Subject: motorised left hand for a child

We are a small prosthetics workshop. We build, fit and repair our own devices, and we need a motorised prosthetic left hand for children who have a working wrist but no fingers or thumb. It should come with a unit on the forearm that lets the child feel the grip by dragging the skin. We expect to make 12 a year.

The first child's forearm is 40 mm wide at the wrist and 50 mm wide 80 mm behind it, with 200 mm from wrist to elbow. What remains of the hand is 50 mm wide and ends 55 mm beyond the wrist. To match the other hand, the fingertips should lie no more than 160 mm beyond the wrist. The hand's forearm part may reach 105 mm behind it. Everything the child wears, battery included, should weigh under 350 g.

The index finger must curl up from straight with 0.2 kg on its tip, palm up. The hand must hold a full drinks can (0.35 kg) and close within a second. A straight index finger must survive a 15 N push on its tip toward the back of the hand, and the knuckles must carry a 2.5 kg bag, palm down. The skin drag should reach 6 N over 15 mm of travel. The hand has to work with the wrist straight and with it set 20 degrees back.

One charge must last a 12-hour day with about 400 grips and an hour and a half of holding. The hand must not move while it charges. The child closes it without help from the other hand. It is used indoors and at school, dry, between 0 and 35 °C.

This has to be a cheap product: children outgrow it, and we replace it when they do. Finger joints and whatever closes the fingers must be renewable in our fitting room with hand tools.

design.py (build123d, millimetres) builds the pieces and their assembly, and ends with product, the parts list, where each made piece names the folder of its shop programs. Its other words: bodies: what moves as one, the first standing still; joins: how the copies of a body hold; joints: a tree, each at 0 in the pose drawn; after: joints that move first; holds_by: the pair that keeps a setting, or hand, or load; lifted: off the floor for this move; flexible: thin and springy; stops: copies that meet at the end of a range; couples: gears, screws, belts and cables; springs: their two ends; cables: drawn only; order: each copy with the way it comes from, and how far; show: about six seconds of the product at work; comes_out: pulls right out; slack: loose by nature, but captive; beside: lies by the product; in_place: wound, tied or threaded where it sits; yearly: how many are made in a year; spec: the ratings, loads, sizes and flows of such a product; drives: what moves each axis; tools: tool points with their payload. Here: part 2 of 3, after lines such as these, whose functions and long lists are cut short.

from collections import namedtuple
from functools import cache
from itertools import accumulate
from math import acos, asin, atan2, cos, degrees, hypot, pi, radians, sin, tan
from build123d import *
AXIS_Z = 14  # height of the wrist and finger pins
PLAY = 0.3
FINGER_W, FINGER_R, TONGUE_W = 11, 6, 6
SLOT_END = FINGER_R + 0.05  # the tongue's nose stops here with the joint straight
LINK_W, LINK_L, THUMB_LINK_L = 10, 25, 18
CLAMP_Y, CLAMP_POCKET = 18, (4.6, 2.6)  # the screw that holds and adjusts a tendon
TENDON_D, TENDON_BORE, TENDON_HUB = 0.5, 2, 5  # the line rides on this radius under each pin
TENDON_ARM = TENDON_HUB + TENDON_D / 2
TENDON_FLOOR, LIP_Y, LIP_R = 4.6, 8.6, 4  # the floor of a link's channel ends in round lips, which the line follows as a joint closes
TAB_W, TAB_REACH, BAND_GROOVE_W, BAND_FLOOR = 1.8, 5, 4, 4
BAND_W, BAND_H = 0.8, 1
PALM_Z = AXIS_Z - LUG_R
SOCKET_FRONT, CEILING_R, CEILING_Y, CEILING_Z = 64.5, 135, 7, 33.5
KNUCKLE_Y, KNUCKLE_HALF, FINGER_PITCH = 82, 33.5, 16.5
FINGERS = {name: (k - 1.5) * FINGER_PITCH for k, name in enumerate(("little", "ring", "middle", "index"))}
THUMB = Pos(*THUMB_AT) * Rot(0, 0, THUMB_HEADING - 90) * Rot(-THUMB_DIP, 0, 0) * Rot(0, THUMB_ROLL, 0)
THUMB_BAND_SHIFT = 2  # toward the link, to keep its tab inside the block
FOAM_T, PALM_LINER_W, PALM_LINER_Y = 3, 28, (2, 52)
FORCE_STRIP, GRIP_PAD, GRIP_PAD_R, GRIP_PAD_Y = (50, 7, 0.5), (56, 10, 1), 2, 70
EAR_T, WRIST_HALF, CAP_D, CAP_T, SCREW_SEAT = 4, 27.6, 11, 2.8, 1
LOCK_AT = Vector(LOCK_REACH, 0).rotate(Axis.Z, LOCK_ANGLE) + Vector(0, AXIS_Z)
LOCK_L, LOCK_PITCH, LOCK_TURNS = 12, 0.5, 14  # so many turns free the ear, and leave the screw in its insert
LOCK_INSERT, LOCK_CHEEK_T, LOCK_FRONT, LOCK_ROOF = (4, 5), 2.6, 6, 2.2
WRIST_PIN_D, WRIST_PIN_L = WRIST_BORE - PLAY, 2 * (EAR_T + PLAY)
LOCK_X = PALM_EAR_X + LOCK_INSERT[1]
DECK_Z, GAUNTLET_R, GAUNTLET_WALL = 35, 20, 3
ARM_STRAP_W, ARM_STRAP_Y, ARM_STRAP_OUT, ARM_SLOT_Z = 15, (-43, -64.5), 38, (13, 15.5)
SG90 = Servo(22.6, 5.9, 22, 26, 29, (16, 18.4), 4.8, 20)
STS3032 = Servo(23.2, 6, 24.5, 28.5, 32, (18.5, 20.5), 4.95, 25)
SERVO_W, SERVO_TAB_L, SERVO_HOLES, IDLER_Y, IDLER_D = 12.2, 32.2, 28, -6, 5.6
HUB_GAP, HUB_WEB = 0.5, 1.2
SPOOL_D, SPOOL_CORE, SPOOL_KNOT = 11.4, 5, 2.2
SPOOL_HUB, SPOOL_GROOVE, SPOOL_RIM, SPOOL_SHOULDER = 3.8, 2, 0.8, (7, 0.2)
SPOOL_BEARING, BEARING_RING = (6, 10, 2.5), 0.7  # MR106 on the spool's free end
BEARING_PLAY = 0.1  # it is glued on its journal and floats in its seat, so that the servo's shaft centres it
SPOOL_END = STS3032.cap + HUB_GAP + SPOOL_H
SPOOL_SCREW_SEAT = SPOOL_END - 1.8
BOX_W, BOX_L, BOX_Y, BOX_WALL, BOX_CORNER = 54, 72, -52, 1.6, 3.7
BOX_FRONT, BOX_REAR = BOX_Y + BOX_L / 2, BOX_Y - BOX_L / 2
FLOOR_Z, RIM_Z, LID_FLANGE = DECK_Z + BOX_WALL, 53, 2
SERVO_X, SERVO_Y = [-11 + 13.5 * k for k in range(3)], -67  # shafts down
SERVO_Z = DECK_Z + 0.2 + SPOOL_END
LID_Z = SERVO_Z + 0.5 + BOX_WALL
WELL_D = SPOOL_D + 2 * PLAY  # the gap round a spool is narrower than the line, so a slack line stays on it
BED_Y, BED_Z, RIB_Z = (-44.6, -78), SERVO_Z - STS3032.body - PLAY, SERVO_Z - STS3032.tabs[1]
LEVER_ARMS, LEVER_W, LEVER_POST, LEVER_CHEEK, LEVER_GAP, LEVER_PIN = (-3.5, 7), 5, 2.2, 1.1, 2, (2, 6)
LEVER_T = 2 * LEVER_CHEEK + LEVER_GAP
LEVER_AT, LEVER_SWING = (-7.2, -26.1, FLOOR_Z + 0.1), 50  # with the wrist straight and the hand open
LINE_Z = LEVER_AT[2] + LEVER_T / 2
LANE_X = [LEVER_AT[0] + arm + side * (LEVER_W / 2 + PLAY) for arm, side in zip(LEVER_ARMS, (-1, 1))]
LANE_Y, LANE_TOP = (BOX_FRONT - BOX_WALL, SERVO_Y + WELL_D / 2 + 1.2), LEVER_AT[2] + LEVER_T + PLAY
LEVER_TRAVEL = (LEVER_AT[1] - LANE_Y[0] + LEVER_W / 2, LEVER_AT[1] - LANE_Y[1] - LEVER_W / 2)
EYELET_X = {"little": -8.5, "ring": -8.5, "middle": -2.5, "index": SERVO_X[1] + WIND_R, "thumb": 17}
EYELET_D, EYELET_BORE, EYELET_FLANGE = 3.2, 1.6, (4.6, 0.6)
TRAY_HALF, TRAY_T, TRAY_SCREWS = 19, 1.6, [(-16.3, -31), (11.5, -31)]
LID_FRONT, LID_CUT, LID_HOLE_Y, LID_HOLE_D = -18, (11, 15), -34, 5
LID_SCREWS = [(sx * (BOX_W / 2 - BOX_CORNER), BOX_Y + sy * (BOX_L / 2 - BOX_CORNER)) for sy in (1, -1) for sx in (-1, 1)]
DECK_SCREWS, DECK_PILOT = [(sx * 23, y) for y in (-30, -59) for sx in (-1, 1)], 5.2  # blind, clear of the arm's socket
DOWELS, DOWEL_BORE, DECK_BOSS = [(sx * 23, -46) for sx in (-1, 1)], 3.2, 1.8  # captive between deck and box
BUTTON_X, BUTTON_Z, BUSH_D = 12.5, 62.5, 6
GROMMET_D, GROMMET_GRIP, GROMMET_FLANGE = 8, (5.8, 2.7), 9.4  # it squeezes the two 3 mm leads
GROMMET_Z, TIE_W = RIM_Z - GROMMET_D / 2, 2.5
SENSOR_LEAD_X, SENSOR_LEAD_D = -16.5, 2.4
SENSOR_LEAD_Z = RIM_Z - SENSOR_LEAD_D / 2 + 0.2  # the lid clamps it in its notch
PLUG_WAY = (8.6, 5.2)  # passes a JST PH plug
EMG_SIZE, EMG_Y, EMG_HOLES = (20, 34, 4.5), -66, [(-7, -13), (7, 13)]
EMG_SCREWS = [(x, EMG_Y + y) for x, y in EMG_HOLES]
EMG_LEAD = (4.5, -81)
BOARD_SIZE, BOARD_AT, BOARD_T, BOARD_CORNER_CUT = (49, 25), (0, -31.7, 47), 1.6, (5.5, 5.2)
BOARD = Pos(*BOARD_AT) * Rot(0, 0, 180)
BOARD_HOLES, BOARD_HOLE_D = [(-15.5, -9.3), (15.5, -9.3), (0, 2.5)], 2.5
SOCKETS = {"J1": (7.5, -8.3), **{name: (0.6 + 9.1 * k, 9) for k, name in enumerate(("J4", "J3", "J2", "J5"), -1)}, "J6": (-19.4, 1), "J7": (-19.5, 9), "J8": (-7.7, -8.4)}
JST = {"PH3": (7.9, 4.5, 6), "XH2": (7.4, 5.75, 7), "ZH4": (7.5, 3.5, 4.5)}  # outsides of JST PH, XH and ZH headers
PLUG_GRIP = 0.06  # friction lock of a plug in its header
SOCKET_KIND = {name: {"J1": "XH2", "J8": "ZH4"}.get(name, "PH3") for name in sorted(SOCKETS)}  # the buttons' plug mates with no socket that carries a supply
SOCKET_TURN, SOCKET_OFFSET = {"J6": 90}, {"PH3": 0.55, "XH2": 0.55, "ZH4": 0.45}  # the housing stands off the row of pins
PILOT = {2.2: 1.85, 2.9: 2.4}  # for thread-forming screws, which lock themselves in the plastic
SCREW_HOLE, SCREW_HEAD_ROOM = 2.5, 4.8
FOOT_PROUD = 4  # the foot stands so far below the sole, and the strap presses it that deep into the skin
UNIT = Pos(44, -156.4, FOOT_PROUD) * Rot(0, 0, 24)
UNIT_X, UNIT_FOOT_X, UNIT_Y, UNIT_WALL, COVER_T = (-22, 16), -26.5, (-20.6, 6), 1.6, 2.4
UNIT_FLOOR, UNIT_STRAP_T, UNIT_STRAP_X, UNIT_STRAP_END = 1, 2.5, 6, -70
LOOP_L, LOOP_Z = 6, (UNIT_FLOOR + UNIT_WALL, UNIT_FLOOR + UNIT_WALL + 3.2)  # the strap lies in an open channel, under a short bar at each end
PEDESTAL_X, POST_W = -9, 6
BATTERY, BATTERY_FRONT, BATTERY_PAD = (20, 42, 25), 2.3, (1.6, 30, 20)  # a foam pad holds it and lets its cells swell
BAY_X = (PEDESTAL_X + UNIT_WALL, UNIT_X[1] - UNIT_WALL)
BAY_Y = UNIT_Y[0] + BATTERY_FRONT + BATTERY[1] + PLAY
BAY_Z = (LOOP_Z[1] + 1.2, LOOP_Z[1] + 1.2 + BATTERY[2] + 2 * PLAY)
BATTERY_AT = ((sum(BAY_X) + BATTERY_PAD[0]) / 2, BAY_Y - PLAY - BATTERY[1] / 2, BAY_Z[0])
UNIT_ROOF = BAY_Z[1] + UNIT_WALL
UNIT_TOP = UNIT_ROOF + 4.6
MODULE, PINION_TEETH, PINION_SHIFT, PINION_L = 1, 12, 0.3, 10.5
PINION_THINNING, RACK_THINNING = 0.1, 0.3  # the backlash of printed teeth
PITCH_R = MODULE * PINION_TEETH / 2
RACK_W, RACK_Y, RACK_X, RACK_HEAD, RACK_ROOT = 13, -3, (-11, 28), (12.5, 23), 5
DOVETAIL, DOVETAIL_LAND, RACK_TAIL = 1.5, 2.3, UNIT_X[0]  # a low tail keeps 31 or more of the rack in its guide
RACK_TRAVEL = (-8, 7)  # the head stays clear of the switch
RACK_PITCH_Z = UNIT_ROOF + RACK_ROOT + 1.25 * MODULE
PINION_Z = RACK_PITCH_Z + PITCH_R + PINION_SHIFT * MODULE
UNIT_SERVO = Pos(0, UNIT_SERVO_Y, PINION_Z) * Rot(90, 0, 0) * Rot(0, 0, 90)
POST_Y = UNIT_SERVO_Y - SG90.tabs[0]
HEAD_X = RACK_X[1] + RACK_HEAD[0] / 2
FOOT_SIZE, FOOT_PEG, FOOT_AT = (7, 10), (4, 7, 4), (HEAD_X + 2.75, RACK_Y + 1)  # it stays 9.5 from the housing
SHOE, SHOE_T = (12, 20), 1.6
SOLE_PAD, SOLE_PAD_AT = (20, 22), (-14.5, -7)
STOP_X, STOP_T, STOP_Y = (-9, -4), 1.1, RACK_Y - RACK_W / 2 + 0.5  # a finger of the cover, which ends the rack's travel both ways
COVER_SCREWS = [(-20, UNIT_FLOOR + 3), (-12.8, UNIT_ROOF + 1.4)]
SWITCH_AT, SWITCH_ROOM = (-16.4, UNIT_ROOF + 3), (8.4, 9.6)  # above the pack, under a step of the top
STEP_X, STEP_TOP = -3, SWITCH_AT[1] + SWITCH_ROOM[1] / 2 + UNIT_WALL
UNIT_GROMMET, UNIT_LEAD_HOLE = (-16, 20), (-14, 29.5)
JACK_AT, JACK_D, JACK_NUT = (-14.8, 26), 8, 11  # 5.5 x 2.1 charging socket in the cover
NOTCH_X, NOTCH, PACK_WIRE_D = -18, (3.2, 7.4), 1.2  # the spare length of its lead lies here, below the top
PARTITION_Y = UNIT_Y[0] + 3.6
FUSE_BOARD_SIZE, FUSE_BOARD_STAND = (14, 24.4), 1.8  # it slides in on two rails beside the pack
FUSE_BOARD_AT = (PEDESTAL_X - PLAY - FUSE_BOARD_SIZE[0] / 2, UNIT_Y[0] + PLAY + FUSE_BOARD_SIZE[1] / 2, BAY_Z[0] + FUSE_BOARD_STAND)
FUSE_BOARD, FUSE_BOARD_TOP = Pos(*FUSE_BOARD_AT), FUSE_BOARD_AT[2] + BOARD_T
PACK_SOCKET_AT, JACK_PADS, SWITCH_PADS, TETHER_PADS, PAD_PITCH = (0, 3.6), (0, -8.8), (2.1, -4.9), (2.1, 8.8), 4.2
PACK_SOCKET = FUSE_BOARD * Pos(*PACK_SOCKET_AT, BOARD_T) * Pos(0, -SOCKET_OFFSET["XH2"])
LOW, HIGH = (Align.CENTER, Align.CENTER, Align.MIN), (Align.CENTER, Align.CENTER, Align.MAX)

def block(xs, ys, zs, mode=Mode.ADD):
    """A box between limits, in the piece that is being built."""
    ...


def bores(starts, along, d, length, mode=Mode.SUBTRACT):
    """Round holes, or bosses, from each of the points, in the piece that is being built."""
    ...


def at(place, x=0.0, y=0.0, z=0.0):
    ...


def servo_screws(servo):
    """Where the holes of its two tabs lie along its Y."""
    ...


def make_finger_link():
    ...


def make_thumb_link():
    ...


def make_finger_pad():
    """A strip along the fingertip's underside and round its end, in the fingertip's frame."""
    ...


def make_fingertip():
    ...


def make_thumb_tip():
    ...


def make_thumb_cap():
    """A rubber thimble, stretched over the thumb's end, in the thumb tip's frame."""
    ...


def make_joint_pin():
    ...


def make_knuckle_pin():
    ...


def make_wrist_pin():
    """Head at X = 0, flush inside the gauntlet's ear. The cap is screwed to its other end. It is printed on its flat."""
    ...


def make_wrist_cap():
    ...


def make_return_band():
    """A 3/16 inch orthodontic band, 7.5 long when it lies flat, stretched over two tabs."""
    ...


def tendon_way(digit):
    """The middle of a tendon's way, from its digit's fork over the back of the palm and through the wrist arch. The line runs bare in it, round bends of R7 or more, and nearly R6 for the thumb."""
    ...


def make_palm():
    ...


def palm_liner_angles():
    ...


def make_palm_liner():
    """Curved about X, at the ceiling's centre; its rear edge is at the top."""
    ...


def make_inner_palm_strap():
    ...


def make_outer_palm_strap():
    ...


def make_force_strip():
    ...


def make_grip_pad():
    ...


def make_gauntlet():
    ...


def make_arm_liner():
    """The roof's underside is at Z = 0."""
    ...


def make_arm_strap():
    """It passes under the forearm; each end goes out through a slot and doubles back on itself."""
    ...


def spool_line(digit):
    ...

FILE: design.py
def make_box_base():
    inside_w, inside_l = BOX_W - 2 * BOX_WALL, BOX_L - 2 * BOX_WALL
    bed_x, servo_rear = (SERVO_X[0] - 5, SERVO_X[-1] + 5), SERVO_Y - STS3032.nose
    with BuildPart() as part:
        with BuildSketch(Plane.XY.offset(DECK_Z)):
            with Locations((0, BOX_Y)):
                RectangleRounded(BOX_W, BOX_L, BOX_CORNER)
        extrude(amount=RIM_Z - DECK_Z)
        chamfer(part.edges().group_by(Axis.Z)[0] + part.edges().group_by(Axis.Z)[-1], 0.4)
        with BuildSketch(Plane.XY.offset(FLOOR_Z)):
            with Locations((0, BOX_Y)):
                Rectangle(inside_w, inside_l)
            with Locations(*LID_SCREWS):
                RectangleRounded(2 * BOX_CORNER, 2 * BOX_CORNER, 2, mode=Mode.SUBTRACT)
        extrude(amount=RIM_Z - FLOOR_Z, mode=Mode.SUBTRACT)
        # A bed with a well for each spool, a seat under it for the spool's bearing, and two ribs that carry the servos by their tabs
        wells = [(x, SERVO_Y, DECK_Z) for x in SERVO_X]
        block(bed_x, BED_Y, (FLOOR_Z, BED_Z))
        block((-inside_w / 2, inside_w / 2), (SERVO_Y - BOX_WALL / 2, SERVO_Y + BOX_WALL / 2), (FLOOR_Z, BED_Z))
        bores(wells, (0, 0, 1), WELL_D + 2 * BOX_WALL, BED_Z - DECK_Z, Mode.ADD)
        for ys in ((BED_Y[0], servo_rear + STS3032.length + 0.4), (servo_rear - 0.4, BED_Y[1])):
            block(bed_x, ys, (BED_Z, RIB_Z))
        bores(wells, (0, 0, 1), SPOOL_BEARING[1] + BEARING_PLAY, BED_Z - DECK_Z)
        bores([(x, SERVO_Y, BED_Z) for x in SERVO_X], (0, 0, -1), WELL_D, BED_Z - DECK_Z - SPOOL_BEARING[2] - 0.1)
        chamfer(part.edges(Select.LAST).filter_by(GeomType.CIRCLE).filter_by(lambda e: e.radius < WELL_D / 2 - 0.1), 0.3)
        with BuildSketch(Plane.XY.offset(BED_Z)):
            with Locations(*[(x, SERVO_Y - IDLER_Y / 2) for x in SERVO_X]):
                SlotCenterToCenter(-IDLER_Y, IDLER_D + 2 * PLAY, rotation=90)
        extrude(amount=STS3032.body - STS3032.cap, mode=Mode.SUBTRACT)
        bores([(x, SERVO_Y - y, RIB_Z) for x in SERVO_X for y in servo_screws(STS3032)], (0, 0, -1), PILOT[2.2], 6.6)
        # The balance lever's lane, with a slot for its pin. Its walls and two bosses carry the board's tray
        block((LANE_X[0] - BOX_WALL, LANE_X[1] + BOX_WALL), (LANE_Y[0], BED_Y[0]), (FLOOR_Z, LANE_TOP))
        bores([(x, y, FLOOR_Z) for x, y in TRAY_SCREWS], (0, 0, 1), 5.4, LANE_TOP - FLOOR_Z, Mode.ADD)
        bores([(x, y, LANE_TOP) for x, y in TRAY_SCREWS], (0, 0, -1), PILOT[2.2], 5.4)
        block(LANE_X, LANE_Y, (FLOOR_Z, LANE_TOP + 0.2), Mode.SUBTRACT)
        block(LANE_X, (LANE_Y[1], LANE_Y[1] + 3), (LANE_TOP, BED_Z), Mode.SUBTRACT)
        with BuildSketch(Plane.XY.offset(DECK_Z)):
            with Locations((LEVER_AT[0], sum(LANE_Y) / 2)):
                SlotCenterToCenter(LEVER_TRAVEL[1] - LEVER_TRAVEL[0], LEVER_PIN[0] + PLAY, rotation=90)
        extrude(amount=BOX_WALL, mode=Mode.SUBTRACT)
        # Pilasters stand above the rim and locate the lid
        for side in (-1, 1):
            for gap, zs in ((0, (FLOOR_Z, RIM_Z)), (PLAY, (RIM_Z, RIM_Z + 2))):
                block((side * (inside_w / 2 - 1.6), side * (inside_w / 2 - gap)), (-55, -50), zs)
                block((side * 11, side * 16), (BOX_REAR + BOX_WALL + gap, BOX_REAR + BOX_WALL + 1.6), zs)
        chamfer(part.edges().group_by(Axis.Z)[-1], 0.4)
        bores([(x, y, FLOOR_Z) for x, y in DECK_SCREWS + DOWELS], (0, 0, 1), 6, DECK_BOSS, Mode.ADD)
        bores([(x, y, DECK_Z) for x, y in DECK_SCREWS], (0, 0, 1), SCREW_HOLE, BOX_WALL + DECK_BOSS)
        bores([(x, y, FLOOR_Z + DECK_BOSS) for x, y in DECK_SCREWS], (0, 0, 1), 4.6, BED_Z - FLOOR_Z)
        bores([(x, y, DECK_Z) for x, y in DOWELS], (0, 0, 1), DOWEL_BORE, 2.2)
        bores([(x, y, DECK_Z) for x, y in EMG_SCREWS], (0, 0, 1), 2.4, BOX_WALL)
        bores([(x, y, FLOOR_Z) for x, y in EMG_SCREWS], (0, 0, 1), 4.6, RIB_Z - FLOOR_Z)
        bores([(x, y, RIM_Z) for x, y in LID_SCREWS], (0, 0, -1), PILOT[2.9], 9)
        # Seats for the eyelets and ways for the tendons; open notches for the palm's lead and the tether; a slot for the muscle sensor's plug
        bores([(x, BOX_FRONT, LINE_Z) for x in set(EYELET_X.values())], (0, -1, 0), EYELET_D + 0.1, BOX_WALL)
        for wall, spool in map(spool_line, ("middle", "index", "thumb")):
            bores([spool], wall - spool, 2.4, BED_Y[0] - SERVO_Y + 1)
        for x, y, z, d in ((SENSOR_LEAD_X, BOX_FRONT - BOX_WALL, SENSOR_LEAD_Z, SENSOR_LEAD_D), (0, BOX_REAR, GROMMET_Z, GROMMET_D)):
            bores([(x, y, z)], (0, 1, 0), d, BOX_WALL)
            block((x - d / 2, x + d / 2), (y, y + BOX_WALL), (z, RIM_Z), Mode.SUBTRACT)
        with BuildSketch(Plane.XY.offset(DECK_Z)):
            with Locations(EMG_LEAD):
                RectangleRounded(*PLUG_WAY, 1)
        extrude(amount=BOX_WALL, mode=Mode.SUBTRACT)
    return part.part


def make_balance_lever():
    """Two cheeks and two posts. The spool pulls on its pin, at the origin. One line runs from the little finger round the short arm's post to the ring finger,
    and the middle finger's is hitched to the long arm's, so each of the three gets a third of the pull wherever the others stop."""
    with BuildPart() as part:
        for z in (0, LEVER_CHEEK + LEVER_GAP):
            with BuildSketch(Plane.XY.offset(z)):
                with Locations((sum(LEVER_ARMS) / 2, 0)):
                    SlotCenterToCenter(LEVER_ARMS[1] - LEVER_ARMS[0], LEVER_W)
            extrude(amount=LEVER_CHEEK)
        bores([(x, 0, 0) for x in LEVER_ARMS], (0, 0, 1), LEVER_POST, LEVER_T, Mode.ADD)
        bores([(0, 0, 0)], (0, 0, 1), LEVER_PIN[0] + 0.2, LEVER_T)
    return part.part


def make_board_tray():
    """It shuts the balance lever in its lane, and carries the controller board on three posts."""
    posts = [at(BOARD, x, y) for x, y in BOARD_HOLES]
    with BuildPart() as part:
        with BuildSketch(Plane.XY.offset(LANE_TOP)):
            with Locations((0, (LANE_Y[0] + BED_Y[0]) / 2)):
                RectangleRounded(2 * TRAY_HALF, LANE_Y[0] - BED_Y[0] - 2 * PLAY, 2)
            with Locations(*TRAY_SCREWS):
                Circle(SCREW_HOLE / 2, mode=Mode.SUBTRACT)
        extrude(amount=TRAY_T)
        bores(posts, (0, 0, -1), 5, BOARD_AT[2] - LANE_TOP, Mode.ADD)
        bores(posts, (0, 0, -1), PILOT[2.2], BOARD_AT[2] - LANE_TOP)
    return part.part


def lid_plan(inset):
    """The lid's top: cut back at the front corners and notched at the rear ones, to leave the screws free."""
    x, notch = BOX_W / 2, 2 * BOX_CORNER
    right = [(x - notch, BOX_REAR), (x - notch, BOX_REAR + notch), (x, BOX_REAR + notch), (x, LID_FRONT - LID_CUT[1]), (x - LID_CUT[0], LID_FRONT)]
    with BuildSketch() as plan:
        Polygon(*right, *[(-u, v) for u, v in right[::-1]], align=None)
        rows = plan.vertices().group_by(Axis.Y)
        fillet(rows[-1], 7)
        fillet(plan.vertices().filter_by(lambda v: abs(v.Y - LID_FRONT + LID_CUT[1]) < 0.01), 20)
        fillet(plan.vertices().filter_by_position(Axis.Y, BOX_REAR - 1, BOX_REAR + notch + 1), 1.8)
        if inset:
            offset(amount=-inset)
    return plan.sketch


def make_box_lid():
    outer, inner = lid_plan(0), lid_plan(BOX_WALL)
    with BuildPart() as part:
        extrude(Pos(0, 0, RIM_Z) * outer, amount=LID_Z - RIM_Z, dir=(0, 0, 1))
        chamfer(part.edges().group_by(Axis.Z)[-1], 0.8)
        with BuildSketch(Plane.XY.offset(RIM_Z)):
            with Locations((0, BOX_Y)):
                RectangleRounded(BOX_W, BOX_L, BOX_CORNER)
        extrude(amount=LID_FLANGE)
        extrude(Pos(0, 0, RIM_Z) * inner, amount=LID_Z - BOX_WALL - RIM_Z, dir=(0, 0, 1), mode=Mode.SUBTRACT)
        bores([(x, y, RIM_Z) for x, y in LID_SCREWS], (0, 0, 1), 3.2, LID_FLANGE)
        bores([(0, LID_HOLE_Y, LID_Z)], (0, 0, -1), LID_HOLE_D, BOX_WALL)
        bores([(x, BOX_REAR, BUTTON_Z) for x in (-BUTTON_X, BUTTON_X)], (0, 1, 0), BUSH_D + PLAY, BOX_WALL)
    return part.part


def spline_profile(servo, z):
    """The output spline of a micro servo."""
    corners = [Vector(servo.spline / 2 - (0 if k % 2 else 0.2), 0).rotate(Axis.Z, 180 * k / servo.teeth) for k in range(2 * servo.teeth)]
    with BuildSketch(Plane.XY.offset(z)) as profile:
        Polygon(*corners, align=None)
    return profile.sketch


def servo_hub(servo, seat, top, head_room):
    """The splined socket, and the seat of the horn screw, in the piece that is being built."""
    extrude(spline_profile(servo, servo.cap + HUB_GAP), amount=servo.top - servo.cap - HUB_GAP, mode=Mode.SUBTRACT)
    bores([(0, 0, servo.top)], (0, 0, 1), 2.3, seat - servo.top)
    bores([(0, 0, seat)], (0, 0, 1), head_room, top - seat)


def make_spool():
    """In the servo's frame. The thin core lies beyond the spline, and a bearing carries its free end. It takes one line, which passes a hole in the hub
    to its stopper knot in the pocket; one turn always stays on."""
    start, rim, core = STS3032.cap + HUB_GAP, SPOOL_D / 2, SPOOL_CORE / 2
    steps = [(rim, SPOOL_HUB), (core, SPOOL_GROOVE), (rim, SPOOL_RIM), (SPOOL_SHOULDER[0] / 2, SPOOL_SHOULDER[1]), ((SPOOL_BEARING[0] - BEARING_PLAY) / 2, SPOOL_BEARING[2])]
    levels = list(accumulate((height for _, height in steps), initial=start))
    with BuildPart() as part:
        with BuildSketch(Plane.XZ):
            Polygon((0, start), *[(r, z) for k, (r, _) in enumerate(steps) for z in levels[k:k + 2]], (0, SPOOL_END), align=None)
        revolve()
        fillet(part.edges().filter_by(GeomType.CIRCLE).filter_by(lambda e: abs(e.radius - core) < 0.01), 0.3)
        chamfer(part.edges().sort_by(Axis.Z)[-1], 0.2)
        servo_hub(STS3032, SPOOL_SCREW_SEAT, SPOOL_END, 4.3)
        bores([(0, core + 1.4, start)], (0, 0, 1), 0.8, SPOOL_HUB)
        block((-SPOOL_KNOT / 2, SPOOL_KNOT / 2), (core + 0.9, rim), (start, start + SPOOL_HUB - HUB_WEB), Mode.SUBTRACT)
    return part.part


def board_outline():
    """Corners of the controller board, about its middle."""
    (x, y), (cx, cy) = (v / 2 for v in BOARD_SIZE), BOARD_CORNER_CUT
    right = [(x - cx, -y), (x - cx, cy - y), (x, cy - y), (x, y)]
    return right + [(-u, v) for u, v in right[::-1]]


def make_controller_board():
    with BuildPart() as part:
        with BuildSketch() as plan:
            Polygon(*board_outline(), align=None)
            fillet(plan.vertices(), 1)
            with Locations(*BOARD_HOLES):
                Circle(BOARD_HOLE_D / 2, mode=Mode.SUBTRACT)
        extrude(amount=BOARD_T)
    return part.part


def make_fuse_board():
    with BuildPart() as part:
        with BuildSketch():
            RectangleRounded(*FUSE_BOARD_SIZE, 1)
        extrude(amount=BOARD_T)
    return part.part


# ---------------------------------------------------------------- feedback unit

def unit_profile(inset):
    """The housing's section, with its sloping left wall, in Plane.XZ."""
    slope = (UNIT_X[0] - UNIT_FOOT_X) / (UNIT_TOP - UNIT_FLOOR)
    low, high = BAY_Z if inset else (UNIT_FLOOR, UNIT_TOP)
    left = lambda z: UNIT_FOOT_X + slope * (z - UNIT_FLOOR) + inset * hypot(1, slope)
    return [(left(low), low), (UNIT_X[1] - inset, low), (UNIT_X[1] - inset, high), (left(high), high)]


def dovetail(grown, top):
    """The rack's section, or its guide's, in Plane.YZ."""
    half = RACK_W / 2 + grown
    land = UNIT_ROOF + DOVETAIL_LAND + grown / 2
    right = [(half + DOVETAIL, UNIT_ROOF), (half + DOVETAIL, land), (half, land + DOVETAIL), (half, top)]
    return [(RACK_Y + u, z) for u, z in right] + [(RACK_Y - u, z) for u, z in right[::-1]]


def unit_face():
    """The outline of the housing's mouth and of its cover, with the step over the switch, in the sketch that is being built."""
    Polygon(*unit_profile(0), align=None)
    chamfer(vertices().sort_by(Axis.X)[0], 1)
    with Locations((STEP_X, UNIT_ROOF)):
        Rectangle(UNIT_X[1] - STEP_X, STEP_TOP - UNIT_ROOF, align=Align.MIN)
    chamfer(vertices().group_by(Axis.Y)[-1], 1)

def make_feedback_housing():
    shelf, back, rear = PINION_Z - SERVO_W / 2, POST_Y + POST_W, UNIT_Y[1] - UNIT_WALL
    case_x = (-SG90.nose - PLAY, SG90.length - SG90.nose + PLAY)
    board_x = [FUSE_BOARD_AT[0] + side * (FUSE_BOARD_SIZE[0] / 2 + PLAY) for side in (-1, 1)]
    with BuildPart() as part:
        with BuildSketch(Plane.XZ.offset(-UNIT_Y[0])):
            unit_face()
        extrude(amount=UNIT_Y[0] - UNIT_Y[1])
        block((STEP_X, UNIT_X[1]), (RACK_Y - RACK_W / 2 - PLAY, UNIT_Y[1]), (UNIT_TOP, STEP_TOP), Mode.SUBTRACT)
        # The pack's bay runs back under the servo, and carries its shelf and its two posts on brackets
        with BuildSketch(Plane.XY.offset(UNIT_FLOOR)) as plan:
            with Locations((PEDESTAL_X, rear)):
                Rectangle(UNIT_X[1] - PEDESTAL_X, BAY_Y + UNIT_WALL - rear, align=Align.MIN)
            fillet(plan.vertices().group_by(Axis.Y)[-1], UNIT_WALL)
        extrude(amount=UNIT_ROOF - UNIT_FLOOR)
        block((PEDESTAL_X, UNIT_X[1]), (UNIT_Y[1], back), (UNIT_ROOF, UNIT_TOP))
        block((PEDESTAL_X, UNIT_X[1]), (POST_Y - 6, back), (UNIT_TOP, shelf))
        with BuildSketch(Plane.XZ.offset(-POST_Y)):
            for side, inner, root in ((-1, case_x[0], PEDESTAL_X), (1, case_x[1], UNIT_X[1])):
                outer, top = inner + side * POST_W, shelf + SERVO_W
                foot = shelf - abs(outer - root)
                corners = [(root - side, foot), (root, foot), (outer, shelf), (outer, top), (inner, top), (inner, shelf), (root - side, shelf)]
                Polygon(*corners[::side], align=None)
        extrude(amount=-POST_W)
        chamfer(part.edges().group_by(Axis.Z)[-1], 0.5)
        # All rooms open toward the cover: the pack's bay, the switch's above it, and the fuse board's behind a partition
        with BuildSketch(Plane.XZ.offset(-UNIT_Y[0])):
            Polygon(*unit_profile(UNIT_WALL), align=None)
        extrude(amount=UNIT_Y[0] - rear, mode=Mode.SUBTRACT)
        block(BAY_X, (rear, BAY_Y), BAY_Z, Mode.SUBTRACT)
        block((STEP_X + UNIT_WALL, BAY_X[1]), (UNIT_Y[0], UNIT_Y[0] + SWITCH_ROOM[0]), (BAY_Z[1], STEP_TOP - UNIT_WALL), Mode.SUBTRACT)
        block((PEDESTAL_X, BAY_X[0]), (PARTITION_Y, rear), BAY_Z)
        # The fuse board slides on two rails, until its rear edge is under a lip
        for xs, top in (((board_x[0] - 1, board_x[0]), FUSE_BOARD_TOP), ((board_x[0], board_x[0] + 1.3), FUSE_BOARD_AT[2]), ((board_x[1] - 1.3, board_x[1]), FUSE_BOARD_AT[2])):
            block(xs, (UNIT_Y[0], rear), (BAY_Z[0], top))
        with BuildSketch(Plane.YZ.offset(board_x[0] + 2)):
            Polygon((rear, FUSE_BOARD_TOP - 0.2), (rear, FUSE_BOARD_TOP + 2), (rear - 1.4, FUSE_BOARD_TOP + 2), (rear - 1.4, FUSE_BOARD_TOP + 1.2), align=None)
        extrude(amount=FUSE_BOARD_SIZE[0] - 4)
        # The strap's channel is open underneath, between its two bars
        strap_way(UNIT_Y[0], BAY_Y + UNIT_WALL, LOOP_Z[0])
        strap_way(UNIT_Y[0] + LOOP_L, BAY_Y + UNIT_WALL - LOOP_L, UNIT_FLOOR)
        # The rack's guide, and the way for the cover's stop finger under its front flank
        with BuildSketch(Plane.YZ.offset(UNIT_X[1])):
            Polygon(*dovetail(PLAY, UNIT_TOP), align=None)
        extrude(amount=UNIT_FOOT_X - UNIT_X[1], dir=(1, 0, 0), mode=Mode.SUBTRACT)
        block((STOP_X[0] - 0.2, STOP_X[1] + 0.2), (UNIT_Y[0], STOP_Y), (UNIT_ROOF - 0.2, UNIT_ROOF + STOP_T + PLAY), Mode.SUBTRACT)
        bores([(-y, POST_Y, PINION_Z) for y in servo_screws(SG90)], (0, 1, 0), PILOT[2.2], POST_W)
        bores([(x, UNIT_Y[0], z) for x, z in COVER_SCREWS], (0, 1, 0), PILOT[2.2], 6.5)
        block((NOTCH_X - NOTCH[0] / 2, NOTCH_X + NOTCH[0] / 2), (UNIT_Y[0], UNIT_Y[0] + NOTCH[1]), (BAY_Z[1], UNIT_TOP), Mode.SUBTRACT)
        bores([(UNIT_X[1], *SWITCH_AT)], (-1, 0, 0), BUSH_D + PLAY, UNIT_WALL)
        bores([(UNIT_GROMMET[0], UNIT_Y[1], UNIT_GROMMET[1])], (0, -1, 0), GROMMET_D, UNIT_WALL)
        with BuildSketch(Plane.XZ.offset(-UNIT_Y[1])):
            with Locations(UNIT_LEAD_HOLE):
                SlotOverall(4.6, 2.2)
        extrude(amount=UNIT_WALL, mode=Mode.SUBTRACT)
    return part.part


def strap_way(front, rear, low):
    """Room for the unit's strap, in the piece that is being built."""
    block([UNIT_STRAP_X + side * (ARM_STRAP_W + 1) / 2 for side in (-1, 1)], (front, rear), (low, LOOP_Z[1]), Mode.SUBTRACT)


def make_feedback_cover():
    inside, outside = UNIT_Y[0], UNIT_Y[0] - COVER_T
    with BuildPart() as part:
        with BuildSketch(Plane.XZ.offset(-inside)):
            unit_face()
        extrude(amount=COVER_T)
        # Two lips locate it in the housing's mouth and hold the pack back, and a third holds the fuse board down. A finger stops the rack
        for z in (BAY_Z[0] + PLAY, BAY_Z[1] - 5):
            block((3, BAY_X[1] - PLAY), (inside, inside + BATTERY_FRONT - PLAY), (z, z + 3))
        block([FUSE_BOARD_AT[0] + side * 4 for side in (-1, 1)], (inside, inside + 1.6), (FUSE_BOARD_TOP + 0.2, FUSE_BOARD_TOP + 1.8))
        block(STOP_X, (inside, STOP_Y), (UNIT_ROOF, UNIT_ROOF + STOP_T))
        bores([(JACK_AT[0], inside, JACK_AT[1])], (0, -1, 0), JACK_D + PLAY, COVER_T)
        strap_way(outside, inside, UNIT_FLOOR)
        with Locations(*[Plane((x, outside, z), z_dir=(0, -1, 0)) for x, z in COVER_SCREWS]):
            CounterBoreHole(SCREW_HOLE / 2, SCREW_HEAD_ROOM / 2, COVER_T - SCREW_SEAT, COVER_T)
    return part.part


def make_pinion():
    """In the servo's frame, with a tooth pointing at the rack."""
    angle = radians(20)
    base, root, tip = PITCH_R * cos(angle), PITCH_R - (1.25 - PINION_SHIFT) * MODULE, PITCH_R + (1 + PINION_SHIFT) * MODULE
    involute = lambda a: tan(a) - a
    half = (MODULE * (pi / 2 + 2 * PINION_SHIFT * tan(angle)) - PINION_THINNING) / (2 * PITCH_R) + involute(angle)
    flank = [(r, half - involute(acos(base / r))) for r in (base + (tip - base) * k / 4 for k in range(5))]
    with BuildPart() as part:
        with BuildSketch(Plane.XY.offset(SG90.cap + HUB_GAP)):
            Circle(root)
            with BuildSketch(mode=Mode.PRIVATE) as tooth:
                with BuildLine():
                    for side in (-1, 1):
                        points = [(r * cos(a), side * r * sin(a)) for r, a in flank]
                        Spline(*points)
                        Line(((root - 0.5) * cos(half), side * (root - 0.5) * sin(half)), points[0])
                    for r, a in ((root - 0.5, half), flank[-1]):
                        ThreePointArc((r * cos(a), -r * sin(a)), (r, 0), (r * cos(a), r * sin(a)))
                make_face()
            with PolarLocations(0, PINION_TEETH):
                add(tooth.sketch)
        extrude(amount=PINION_L)
        servo_hub(SG90, SG90.top + HUB_WEB, SG90.cap + HUB_GAP + PINION_L, SCREW_HEAD_ROOM)
    return part.part


def make_rack():
    pitch, tip, root = pi * MODULE, RACK_PITCH_Z + MODULE, UNIT_ROOF + RACK_ROOT
    gap = lambda z: pitch / 4 + RACK_THINNING / 2 + (z - RACK_PITCH_Z) * tan(radians(20))
    with BuildPart() as part:
        with BuildSketch(Plane.YZ.offset(RACK_X[0])):
            Polygon(*dovetail(0, tip), align=None)
        extrude(amount=RACK_X[1] - RACK_X[0], dir=(1, 0, 0))
        with BuildSketch(Plane.YZ.offset(RACK_TAIL)):
            Polygon(*dovetail(0, UNIT_TOP - 0.4), align=None)
        extrude(amount=RACK_X[0] - RACK_TAIL, dir=(1, 0, 0))
        with BuildSketch(Plane.XY.offset(UNIT_ROOF)):
            with Locations((HEAD_X, RACK_Y)):
                RectangleRounded(*RACK_HEAD, 1)
        extrude(amount=tip - UNIT_ROOF)
        with BuildSketch(Plane.XZ.offset(-RACK_Y)):
            with Locations(*[(k * pitch, 0) for k in range(int(RACK_X[0] / pitch), int((RACK_X[1] - 2) / pitch) + 1)]):
                Polygon((-gap(root), root), (gap(root), root), (gap(tip), tip), (-gap(tip), tip), align=None)
        extrude(amount=RACK_W / 2, both=True, mode=Mode.SUBTRACT)
        # The cover's stop finger runs in this groove, below the dovetail's flank, which stays whole
        block((STOP_X[0] - RACK_TRAVEL[1], STOP_X[1] - RACK_TRAVEL[0]), (UNIT_Y[0], STOP_Y + PLAY), (UNIT_ROOF, UNIT_ROOF + STOP_T + PLAY), Mode.SUBTRACT)
        with Locations((*FOOT_AT, UNIT_ROOF)):
            Box(FOOT_PEG[0] + PLAY, FOOT_PEG[1] + PLAY, FOOT_PEG[2] + 0.4, align=LOW, mode=Mode.SUBTRACT)
    return part.part


def make_presser_foot():
    """It reaches down from the rack's head, past the sole, to a broad shoe on the skin."""
    sole = UNIT_FLOOR - FOOT_PROUD
    with BuildPart() as part:
        for z, size, r in ((sole, SHOE, 3), (sole + SHOE_T, SHOE, 3), (sole + SHOE_T + 5, FOOT_SIZE, 2), (UNIT_ROOF, FOOT_SIZE, 2)):
            with BuildSketch(Plane.XY.offset(z)):
                RectangleRounded(*size, r)
        loft(ruled=True)
        with Locations((0, 0, UNIT_ROOF)):
            Box(*FOOT_PEG, align=LOW)
        chamfer(part.edges().group_by(Axis.Z)[-1], 0.4)
    return part.part


# ---------------------------------------------------------------- bought parts

def servo_case(servo):
    """A case in three parts, with its tabs and its gear cap."""
    middle = servo.nose - servo.length / 2
    with BuildPart() as part:
        with BuildSketch():
            with Locations((0, middle)):
                RectangleRounded(SERVO_W, servo.length, 0.8)
        extrude(amount=servo.body)
        with BuildSketch(*[Plane.XY.offset(z) for z in (4, servo.tabs[0] - 1.3)]):
            with Locations((0, middle)):
                Rectangle(SERVO_W, servo.length)
                RectangleRounded(SERVO_W - 0.4, servo.length - 0.4, 0.6, mode=Mode.SUBTRACT)
        extrude(amount=0.3, mode=Mode.SUBTRACT)
        with BuildSketch(Plane.XY.offset(servo.tabs[0])):
            with Locations((0, middle)):
                RectangleRounded(SERVO_W, SERVO_TAB_L, 0.8)
            with Locations(*[(0, y) for y in servo_screws(servo)]):
                Circle(1.15, mode=Mode.SUBTRACT)
        extrude(amount=servo.tabs[1] - servo.tabs[0])
        with BuildSketch(Plane.XY.offset(servo.body)):
            Circle(5.8)
            with Locations((0, IDLER_Y)):
                Circle(IDLER_D / 2)
        extrude(amount=servo.cap - servo.body)
        chamfer(part.edges().group_by(Axis.Z)[-1], 0.4)
        bores([(0, 0, servo.cap)], (0, 0, -1), servo.spline + 0.1, 6)
        bores([(0, 0, servo.cap - 6)], (0, 0, -1), 7.1, 2)
    return part.part


def servo_output(servo):
    with BuildPart() as part:
        bores([(0, 0, servo.cap - 6.05)], (0, 0, -1), 7, 1.9, Mode.ADD)
        bores([(0, 0, servo.cap - 6.05)], (0, 0, 1), servo.spline, 6.25, Mode.ADD)
        extrude(spline_profile(servo, servo.cap + 0.2), amount=servo.top - servo.cap - 0.2)
        bores([(0, 0, servo.top)], (0, 0, -1), 2, 5.5)
    return part.part


def pan_screw(d, length, head_d, head_h, point):
    with BuildPart() as part:
        with BuildSketch(Plane.XZ):
            tip = 0.1 * d if point > 0.5 else 0.375 * d
            Polygon((0, -length), (tip, -length), (d / 2, point - length), (d / 2, 0), (head_d / 2, 0), (head_d / 2, 0.55 * head_h), (head_d / 3, head_h), (0, head_h), align=None)
        revolve()
        with Locations((0, 0, head_h)):
            for turn in (0, 90):
                Box(d, 0.25 * d, 0.55 * head_h, rotation=(0, 0, turn), align=HIGH, mode=Mode.SUBTRACT)
    return part.part


def tapping_screw(d, length):
    return pan_screw(d, length, round(1.9 * d, 1), round(0.83 * d, 1), 0.8 * d)


def m2_screw(length):
    return pan_screw(2, length, 4, 1.6, 0.25)


def make_lock_screw():
    """ISO 7380 M3 x 12."""
    with BuildPart() as part:
        with BuildSketch(Plane.XZ):
            Polygon((0, -LOCK_L), (1.15, -LOCK_L), (1.5, 0.35 - LOCK_L), (1.5, 0), (2.85, 0), (2.85, 0.25), (2.6, 0.65), (1.3, 1.65), (0, 1.65), align=None)
        revolve()
        with BuildSketch(Plane.XY.offset(1.65)):
            RegularPolygon(1, 6, major_radius=False)
        extrude(amount=-1.1, mode=Mode.SUBTRACT)
    return part.part


def ring(bore, outer, length):
    """A threaded insert, or one ring of a bearing, from Z = 0 down."""
    with BuildPart() as part:
        Cylinder(outer / 2, length, align=HIGH)
        Hole(bore / 2)
    return part.part


def dowel_pin(d, length):
    with BuildPart() as part:
        Cylinder(d / 2, length, align=LOW)
        chamfer(part.edges().filter_by(GeomType.CIRCLE), 0.3)
    return part.part


def panel_switch(bezel_d):
    """The panel's face is at Z = 0, the M6 x 0.75 bush and the solder tags below it."""
    with BuildPart() as part:
        Cylinder(bezel_d / 2, 3, align=LOW)
        fillet(part.edges().sort_by(Axis.Z)[-1], 0.8)
        bores([(0, 0, 3)], (0, 0, 1), 3, 1.2, Mode.ADD)
        bores([(0, 0, 0)], (0, 0, -1), BUSH_D, 6, Mode.ADD)
        bores([(0, 0, -6)], (0, 0, -1), 5, 4, Mode.ADD)
        for x in (-1.3, 1.3):
            block((x - 0.2, x + 0.2), (-0.8, 0.8), (-13, -10))
    return part.part


def make_charging_socket():
    """The panel's face is at Z = 0, the M8 x 1 bush and the three tags below it."""
    with BuildPart() as part:
        Cylinder(5, 2, align=LOW)
        chamfer(part.edges().sort_by(Axis.Z)[-1], 0.5)
        bores([(0, 0, 0)], (0, 0, -1), JACK_D, 8, Mode.ADD)
        bores([(0, 0, -8)], (0, 0, -1), 6.5, 2, Mode.ADD)
        bores([(0, 0, 2)], (0, 0, -1), 5.7, 9.5)
        bores([(0, 0, -7.5)], (0, 0, 1), 2, 8, Mode.ADD)
        for x in (-2, 0, 2):
            block((x - 0.2, x + 0.2), (-0.9, 0.9), (-13, -10))
    return part.part


def panel_nut(d, across):
    with BuildPart() as part:
        with BuildSketch():
            RegularPolygon(across / 2, 6, major_radius=False)
            Circle(d / 2, mode=Mode.SUBTRACT)
        extrude(amount=2)
    return part.part


def make_grommet():
    """For a wall from Z = 0 down to -1.6."""
    with BuildPart() as part:
        Cylinder(GROMMET_D / 2, BOX_WALL, align=HIGH)
        for z, side in ((0, 1), (-BOX_WALL, -1)):
            bores([(0, 0, z)], (0, 0, side), GROMMET_FLANGE, 1, Mode.ADD)
        with BuildSketch():
            SlotOverall(*GROMMET_GRIP)
        extrude(amount=2 * BOX_WALL, both=True, mode=Mode.SUBTRACT)
    return part.part


def make_cable_tie():
    """Drawn tight round the two white leads, behind a grommet."""
    with BuildPart() as part:
        with BuildSketch():
            SlotOverall(GROMMET_GRIP[0] + 2, GROMMET_GRIP[1] + 2)
            with Locations((0, GROMMET_GRIP[1] / 2)):
                RectangleRounded(4, 3.2, 0.5, align=(Align.CENTER, Align.MIN))
            SlotOverall(*GROMMET_GRIP, mode=Mode.SUBTRACT)
        extrude(amount=TIE_W)
    return part.part


def make_eyelet():
    """A polished guide with a bell mouth at each end, for a wall from Z = 0 down to -1.6."""
    with BuildPart() as part:
        Cylinder(EYELET_D / 2, BOX_WALL, align=HIGH)
        bores([(0, 0, 0)], (0, 0, 1), *EYELET_FLANGE, Mode.ADD)
        Hole(EYELET_BORE / 2)
        fillet(part.edges().filter_by(GeomType.CIRCLE).filter_by(lambda e: e.radius < EYELET_BORE / 2 + 0.01), 0.7)
    return part.part


def make_muscle_sensor():
    """Amplifier module with three dry electrode bars on its underside."""
    with BuildPart() as part:
        with BuildSketch():
            RectangleRounded(*EMG_SIZE[:2], 2)
        extrude(amount=-EMG_SIZE[2])
        with BuildSketch(Plane.XY.offset(-EMG_SIZE[2])):
            with GridLocations(0, 11, 1, 3):
                SlotOverall(15, 5)
        extrude(amount=-2)
        bores([(x, y, 0) for x, y in EMG_HOLES], (0, 0, -1), 2, 4.2)
    return part.part


def jst_socket(kind):
    """A shrouded header. The notch in its front wall keys the plug."""
    length, width, height = JST[kind]
    with BuildPart() as part:
        Box(length, width, height, align=LOW)
        with Locations((0, 0, 1.5)):
            Box(length - 1.2, width - 1.2, height, align=LOW, mode=Mode.SUBTRACT)
        block((-1, 1), (0, width), (1.5, height), Mode.SUBTRACT)
    return part.part


def jst_plug(kind):
    length, width, height = JST[kind]
    with BuildPart() as part:
        Box(length - 1.2 + PLUG_GRIP, width - 1.2, height - 1.5, align=LOW)
        block((-0.9, 0.9), (0, width / 2), (0, height - 1.5))
        with Locations((0, 0, height - 1.5)):
            Box(length - 0.1, width, 1.5, align=LOW)
    return part.part


def make_battery():
    with BuildPart() as part:
        Box(*BATTERY, align=LOW)
        fillet(part.edges().filter_by(Axis.Y), 2)
    return part.part


def make_battery_pad():
    with BuildPart() as part:
        Box(*BATTERY_PAD, align=(Align.MAX, Align.CENTER, Align.CENTER))
    return part.part


def skin_pad(size, r):
    """Silicone gel, stuck to the plastic only. It holds the skin by friction, and slips before it can pinch."""
    with BuildPart() as part:
        with BuildSketch():
            RectangleRounded(*size, r)
        extrude(amount=UNIT_FLOOR)
    return part.part


def make_unit_strap():
    """It runs over the two bars of the housing's sole and closes on itself round the arm; off the arm it lies flat, and the unit rests on its doubled end."""
    rear, top = BAY_Y + UNIT_WALL + UNIT_STRAP_T + 1, LOOP_Z[0] + UNIT_STRAP_T
    with BuildPart() as part:
        with BuildSketch(Plane.YZ):
            for inset, r, mode in ((0, UNIT_STRAP_T + 1, Mode.ADD), (UNIT_STRAP_T, 1, Mode.SUBTRACT)):
                with Locations(((rear + UNIT_STRAP_END) / 2, (top - FOOT_PROUD) / 2)):
                    RectangleRounded(rear - UNIT_STRAP_END - 2 * inset, top + FOOT_PROUD - 2 * inset, r, mode=mode)
            with Locations((UNIT_Y[0] - 4, UNIT_STRAP_T - FOOT_PROUD)):
                Rectangle(BAY_Y - UNIT_Y[0] + 4, UNIT_STRAP_T, align=Align.MIN)
        extrude(amount=ARM_STRAP_W / 2, both=True)
    return part.part


# ---------------------------------------------------------------- the product

DIGITS = {**{name: (Pos(x, KNUCKLE_Y, AXIS_Z), LINK_L) for name, x in FINGERS.items()}, "thumb": (THUMB, THUMB_LINK_L)}
SERVOS = [Pos(x, SERVO_Y, SERVO_Z) * Rot(180, 0, 0) for x in SERVO_X]
ON_BOARD = {name: BOARD * Pos(x, y, BOARD_T) * Rot(0, 0, SOCKET_TURN.get(name, 0)) * Pos(0, -SOCKET_OFFSET[SOCKET_KIND[name]]) for name, (x, y) in SOCKETS.items()}
THREE_WAY = [name for name, kind in SOCKET_KIND.items() if kind == "PH3"]
BAND_Z = BAND_FLOOR + 0.1 + BAND_H / 2
BANDS = [  # where each lies, and the two bodies that it pulls together
    *[(place * Pos(0, THUMB_BAND_SHIFT * (digit == "thumb") - FINGER_R, BAND_Z), "palm", f"{digit} link") for digit, (place, _) in DIGITS.items()],
    *[(place * Pos(0, length + FINGER_R, BAND_Z), f"{digit} link", f"{digit} tip") for digit, (place, length) in DIGITS.items()],
]
ALONG_Y, AGAINST_Y, ALONG_X = Rot(-90, 0, 0), Rot(90, 0, 0), Rot(0, 90, 0)
BOX_EYELETS = [Pos(x, BOX_FRONT, LINE_Z) * ALONG_Y for x in sorted(set(EYELET_X.values()))]
PALM_EYELETS = [Pos(tendon_way(digit) @ 1) * AGAINST_Y for digit in DIGITS]
JACK = Pos(JACK_AT[0], UNIT_Y[0] - COVER_T, JACK_AT[1]) * AGAINST_Y

if __name__ == "__main__":
    finger_link, fingertip, joint_pin, knuckle_pin, band, cap = make_finger_link(), make_fingertip(), make_joint_pin(), make_knuckle_pin(), make_return_band(), make_wrist_cap()
    tendon_servo, tendon_shaft, spool, dowel, nut, grommet = servo_case(STS3032), servo_output(STS3032), make_spool(), dowel_pin(3, 6), panel_nut(BUSH_D, 8), make_grommet()
    horn_screw, spool_screw, lock_screw, lock_insert = m2_screw(5), m2_screw(8), make_lock_screw(), ring(3, *LOCK_INSERT)
    bearing_bore, bearing_d, bearing_w = SPOOL_BEARING
    inner_ring, outer_ring = ring(bearing_bore, bearing_bore + 2 * BEARING_RING, bearing_w), ring(bearing_bore + 2 * BEARING_RING + 0.1, bearing_d, bearing_w)
    arm_strap, wrist_pin, button, eyelet, cable_tie = make_arm_strap(), make_wrist_pin(), panel_switch(10), make_eyelet(), make_cable_tie()
    short_screw, long_screw, lid_screw = (tapping_screw(*size) for size in ((2.2, 6.5), (2.2, 8), (2.9, 9.5)))
    three_way_socket, three_way_plug, battery_socket, battery_plug = jst_socket("PH3"), jst_plug("PH3"), jst_socket("XH2"), jst_plug("XH2")
    middles = [place * Pos(0, length) for place, length in DIGITS.values()]
    sides = [Rot(0, 0, 180), Rot(0, 0, 0)]
    wrists = [turn * Pos(WRIST_HALF - EAR_T, 0, AXIS_Z) for turn in sides]
    locks = [Pos(side * LOCK_X, LOCK_AT.X, LOCK_AT.Y) * Rot(0, side * 90, 0) for side in (-1, 1)]
    assembly = Compound(children=[
        Pos() * make_gauntlet(),  # Gauntlet-1
        Pos(0, 0, DECK_Z - GAUNTLET_WALL - FOAM_T) * make_arm_liner(),  # Arm liner-1
        *[Pos(0, y) * arm_strap for y in ARM_STRAP_Y],  # Arm strap
        *[Pos(x, y, DECK_Z - 4) * dowel for x, y in DOWELS],  # Dowel
        Pos() * make_box_base(),  # Box base-1
        *[Pos(x, y, FLOOR_Z + DECK_BOSS) * long_screw for x, y in DECK_SCREWS],  # Deck screw
        *[place * eyelet for place in BOX_EYELETS + PALM_EYELETS],  # Eyelet
        Pos(0, EMG_Y, DECK_Z) * make_muscle_sensor(),  # Muscle sensor-1
        *[Pos(x, y, FLOOR_Z) * horn_screw for x, y in EMG_SCREWS],  # Sensor screw
        *[place * tendon_servo for place in SERVOS],  # Tendon servo
        *[place * tendon_shaft for place in SERVOS],  # Tendon servo shaft
        *[place * spool for place in SERVOS],  # Spool
        *[place * Pos(0, 0, SPOOL_SCREW_SEAT) * spool_screw for place in SERVOS],  # Spool screw
        *[place * Pos(0, 0, SPOOL_END) * inner_ring for place in SERVOS],  # Spool bearing inner ring
        *[place * Pos(0, 0, SPOOL_END) * outer_ring for place in SERVOS],  # Spool bearing outer ring
        *[Pos(x, SERVO_Y - y, SERVO_Z - STS3032.tabs[0]) * long_screw for x in SERVO_X for y in servo_screws(STS3032)],  # Servo screw
        Pos(*LEVER_AT) * make_balance_lever(),  # Balance lever-1
        Pos(*LEVER_AT[:2], DECK_Z + 0.1) * dowel_pin(*LEVER_PIN),  # Lever pin-1
        Pos() * make_board_tray(),  # Board tray-1
        *[Pos(x, y, LANE_TOP + TRAY_T) * short_screw for x, y in TRAY_SCREWS],  # Tray screw
        BOARD * make_controller_board(),  # Controller board-1
        *[ON_BOARD[name] * three_way_socket for name in THREE_WAY],  # Three-way socket
        *[ON_BOARD[name] * Pos(0, 0, 1.5) * three_way_plug for name in THREE_WAY],  # Three-way plug
        ON_BOARD["J1"] * battery_socket,  # Battery socket-1
        ON_BOARD["J1"] * Pos(0, 0, 1.5) * battery_plug,  # Battery plug-1
        ON_BOARD["J8"] * jst_socket("ZH4"),  # Four-way socket-1
        ON_BOARD["J8"] * Pos(0, 0, 1.5) * jst_plug("ZH4"),  # Four-way plug-1
        *[BOARD * Pos(x, y, BOARD_T) * short_screw for x, y in BOARD_HOLES],  # Board screw
        Pos(0, BOX_REAR, GROMMET_Z) * AGAINST_Y * grommet,  # Grommet-1
        Pos(0, BOX_REAR + BOX_WALL + 1, GROMMET_Z) * ALONG_Y * cable_tie,  # Cable tie-1
        Pos() * make_box_lid(),  # Box lid-1
        *[Pos(x, BOX_REAR, BUTTON_Z) * AGAINST_Y * button for x in (-BUTTON_X, BUTTON_X)],  # Button
        *[Pos(x, BOX_REAR + BOX_WALL, BUTTON_Z) * ALONG_Y * Rot(0, 0, 90) * nut for x in (-BUTTON_X, BUTTON_X)],  # Panel nut
        *[Pos(x, y, RIM_Z + LID_FLANGE) * lid_screw for x, y in LID_SCREWS],  # Lid screw
        Pos() * make_palm(),  # Palm-1
        *[place * lock_insert for place in locks],  # Lock insert
        *[place * lock_screw for place in locks],  # Lock screw
        Pos(0, CEILING_Y, CEILING_Z - CEILING_R) * Rot(-palm_liner_angles()[0], 0, 0) * make_palm_liner(),  # Palm liner-1
        Pos() * make_inner_palm_strap(),  # Inner palm strap-1
        Pos() * make_outer_palm_strap(),  # Outer palm strap-1
        Pos(0, GRIP_PAD_Y, PALM_Z) * make_force_strip(),  # Force strip-1
        Pos(0, GRIP_PAD_Y, PALM_Z - FORCE_STRIP[2] - GRIP_PAD[2]) * make_grip_pad(),  # Grip pad-1
        *[DIGITS[name][0] * finger_link for name in FINGERS],  # Finger link
        THUMB * make_thumb_link(),  # Thumb link-1
        *[place * fingertip for place in middles[:-1]],  # Fingertip
        middles[-1] * make_thumb_tip(),  # Thumb tip-1
        *[place * make_finger_pad() for place in middles[:-1]],  # Finger pad
        middles[-1] * make_thumb_cap(),  # Thumb cap-1
        *[place * Pos(0, CLAMP_Y, FINGER_R - CLAMP_POCKET[1]) * short_screw for place in middles],  # Tendon screw
        *[place * Pos(FINGER_W / 2, 0) * joint_pin for place in (*middles, THUMB)],  # Joint pin
        *[place * wrist_pin for place in wrists],  # Wrist pin
        *[place * Pos(WRIST_PIN_L, 0) * ALONG_X * cap for place in wrists],  # Wrist cap
        *[place * Pos(WRIST_PIN_L + SCREW_SEAT, 0) * ALONG_X * short_screw for place in wrists],  # Cap screw
        *[Pos(0, KNUCKLE_Y, AXIS_Z) * turn * Pos(KNUCKLE_HALF, 0) * Rot(90, 0, 0) * knuckle_pin for turn in sides],  # Knuckle pin
        *[place * band for place, _, _ in BANDS],  # Return band
        UNIT * make_feedback_housing(),  # Feedback housing-1
        UNIT * Pos(*SOLE_PAD_AT) * skin_pad(SOLE_PAD, 2),  # Sole pad-1
        UNIT * Pos(UNIT_STRAP_X, 0) * make_unit_strap(),  # Unit strap-1
        UNIT * Pos(*BATTERY_AT) * make_battery(),  # Battery-1
        UNIT * Pos(*BATTERY_AT) * Pos(-BATTERY[0] / 2, 0, BATTERY[2] / 2) * make_battery_pad(),  # Battery pad-1
        UNIT * Pos(UNIT_X[1], *SWITCH_AT) * ALONG_X * panel_switch(7.5),  # Battery switch-1
        UNIT * Pos(UNIT_X[1] - UNIT_WALL - 2, *SWITCH_AT) * ALONG_X * nut,  # Panel nut-3
        UNIT * Pos(UNIT_GROMMET[0], UNIT_Y[1], UNIT_GROMMET[1]) * ALONG_Y * grommet,  # Grommet-2
        UNIT * Pos(UNIT_GROMMET[0], UNIT_Y[1] - UNIT_WALL - 1, UNIT_GROMMET[1]) * AGAINST_Y * cable_tie,  # Cable tie-2
        UNIT * FUSE_BOARD * make_fuse_board(),  # Fuse board-1
        UNIT * PACK_SOCKET * battery_socket,  # Battery socket-2
        UNIT * PACK_SOCKET * Pos(0, 0, 1.5) * battery_plug,  # Battery plug-2
        UNIT * make_feedback_cover(),  # Feedback cover-1
        UNIT * JACK * make_charging_socket(),  # Charging socket-1
        UNIT * JACK * Pos(0, 0, -COVER_T - 2) * panel_nut(JACK_D, JACK_NUT),  # Socket nut-1
        *[UNIT * Pos(x, UNIT_Y[0] - SCREW_SEAT, z) * AGAINST_Y * short_screw for x, z in COVER_SCREWS],  # Cover screw
        UNIT * UNIT_SERVO * servo_case(SG90),  # Feedback servo-1
        UNIT * UNIT_SERVO * servo_output(SG90),  # Feedback servo shaft-1
        *[UNIT * UNIT_SERVO * Pos(0, y, SG90.tabs[1]) * long_screw for y in servo_screws(SG90)],  # Post screw
        UNIT * UNIT_SERVO * make_pinion(),  # Pinion-1
        UNIT * UNIT_SERVO * Pos(0, 0, SG90.top + HUB_WEB) * horn_screw,  # Horn screw-1
        UNIT * make_rack(),  # Rack-1
        UNIT * Pos(*FOOT_AT) * make_presser_foot(),  # Presser foot-1
        UNIT * Pos(*FOOT_AT, -FOOT_PROUD) * skin_pad(SHOE, 3),  # Skin pad-1
    ])


def made(name, material, finish):
    return {name: {"folder": name.lower().replace(" ", "_"), "material": material, "finish": finish}}


def copies(name, *numbers):
    return [f"{name}-{n}" for n in numbers]


def put(names, side, travel):
    return {"put": names, "from": side, "travel": travel}


def cable(d, finish, *stations):
    """A cable through (body, point) stations; at each it heads from the one before toward the one after."""
    points = [Vector(point) for _, point in stations]
    legs = [(b - a).normalized() for a, b in zip(points, points[1:])]
    heads = [legs[0], *[(a + b).normalized() for a, b in zip(legs, legs[1:])], legs[-1]]
    return {"d": d, "finish": finish, "through": [[body, point, head] for (body, _), point, head in zip(stations, points, heads)]}


def fixed(*points):
    return [("forearm", point) for point in points]

def tendon(digit):
    """The stations of a tendon, from the screw in its fingertip over the palm and through its two eyelets."""
    (place, length), groove = DIGITS[digit], tendon_way(digit)
    in_tip = [(f"{digit} tip", at(place, 0, length + y, z)) for y, z in ((CLAMP_Y - 2.1, FINGER_R - CLAMP_POCKET[1] + TENDON_D / 2), (SLOT_END, -2.5))]
    in_link = [(f"{digit} link", at(place, 0, y, z)) for y, z in ((length, -TENDON_ARM), (length / 2, 2 * TENDON_D - TENDON_FLOOR), (0, -TENDON_ARM))]
    on_palm = [("palm", p) for p in (*[groove @ (k / 20) for k in (*range(8), 9, 12, 15, 17, 19)], groove @ 1 - Vector(0, EYELET_FLANGE[1], 0))]
    return [*in_tip, *in_link, *on_palm, *fixed(*[(EYELET_X[digit], y, LINE_Z) for y in (BOX_FRONT + 1, LANE_Y[0] - 0.4)])]


def before_lever(across):
    return "lever pin", (LEVER_AT[0] + across, LEVER_AT[1] + LEVER_W / 2, LINE_Z)


def round_post(body, arm, *angles):
    """Stations of a line round a post of the balance lever, or round its pin."""
    return [(body, Vector(LEVER_AT[0] + arm, LEVER_AT[1], LINE_Z) + Vector((LEVER_POST + TENDON_D) / 2, 0).rotate(Axis.Z, angle)) for angle in angles]


def on_spool(digit):
    wall, spool = spool_line(digit)
    return [*fixed(spool + (wall - spool).normalized() * 8), (f"spool {SPOOL_OF[digit]}", spool)]


def line(*stations):
    return cable(TENDON_D, "white plastic", *stations)


def socket(name):
    """The top of a plug on the controller board."""
    return at(ON_BOARD[name], 0, 0, JST[SOCKET_KIND[name]][2] + 1.5)


def into(name, rise=4):
    return socket(name) + Vector(0, 0, rise), socket(name)


def in_unit(*points):
    return [at(UNIT, *point) for point in points]


def fuse_pad(pads, k):
    """In the unit's frame: the last two points of a wire to a pad of the fuse board, k pitches from the middle of its row."""
    return [tuple(at(FUSE_BOARD, pads[0] + k * PAD_PITCH, pads[1], BOARD_T + z)) for z in (2.5, 0)]


def unit_wire(finish, *points):
    return cable(PACK_WIRE_D, f"{finish} plastic", *fixed(*in_unit(*points)))


def tether(side):
    """One of the two white leads, from its cable tie in the box to the one in the feedback housing."""
    x, z = UNIT_GROMMET[0] + side * 1.5, UNIT_GROMMET[1]
    free = [(u + side * 1.5, y, h) for u, y, h in ((0, TETHER_END[0], GROMMET_Z), (0, BOX_REAR - 3, GROMMET_Z), (-0.5, -113, 40), (9, -134, 28))]
    return [*free, *in_unit((x, UNIT_Y[1] + 7, z), (x, TETHER_END[1], z))]


def tether_cores(side, *ahead):
    """The cores of that lead in the box, behind the servos and along their left side."""
    z = GROMMET_Z + 5 + side
    return cable(1.8, "#ece7d2 plastic", *fixed(tether(side)[0], (side * 1.5 - 2, -80, z - 2.5), (-9, -80, z), (-17, -79.4, z), (-20.5, -73, z), (-20.5, -52, z + 3), *ahead))


def feedback_wire(k, finish):
    """One wire of the feedback servo's ribbon, k = -1, 0 or 1, to its sleeved splice with the left white lead."""
    (x, z), (end_x, end_z) = UNIT_LEAD_HOLE, UNIT_GROMMET
    out = [(u, 30 - 1.1 * k, PINION_Z) for u in (-SG90.nose, -12)]
    ribbon = [(u + 1.1 * k, y, h) for u, y, h in ((-16, 21, 39), (x, 11, z + 0.5), (x, 3, z), (x - 2, -3, z - 2), (end_x - 1.5, -3.5, end_z + 2))]
    return cable(1.1, finish, *fixed(*in_unit(*out, *ribbon, (end_x - 1.5 + 0.6 * k, TETHER_END[1], end_z))))


def pack_wire(side, finish):
    """From the pack's front, round the partition and into its plug."""
    y, z = UNIT_Y[0] + BATTERY_FRONT - PACK_WIRE_D / 2, 17.5 + 0.7 * side
    x, plug_y, top = at(PACK_SOCKET, 1.25 * side, 0, JST["XH2"][2] + 1.5)
    return unit_wire(finish, (-4, y, z), (PEDESTAL_X, y, z), (x + 2, -16, z + 0.5), (x, -10.5, top + 3), (x, plug_y - 1.2, top + 3.4), (x, plug_y, top))
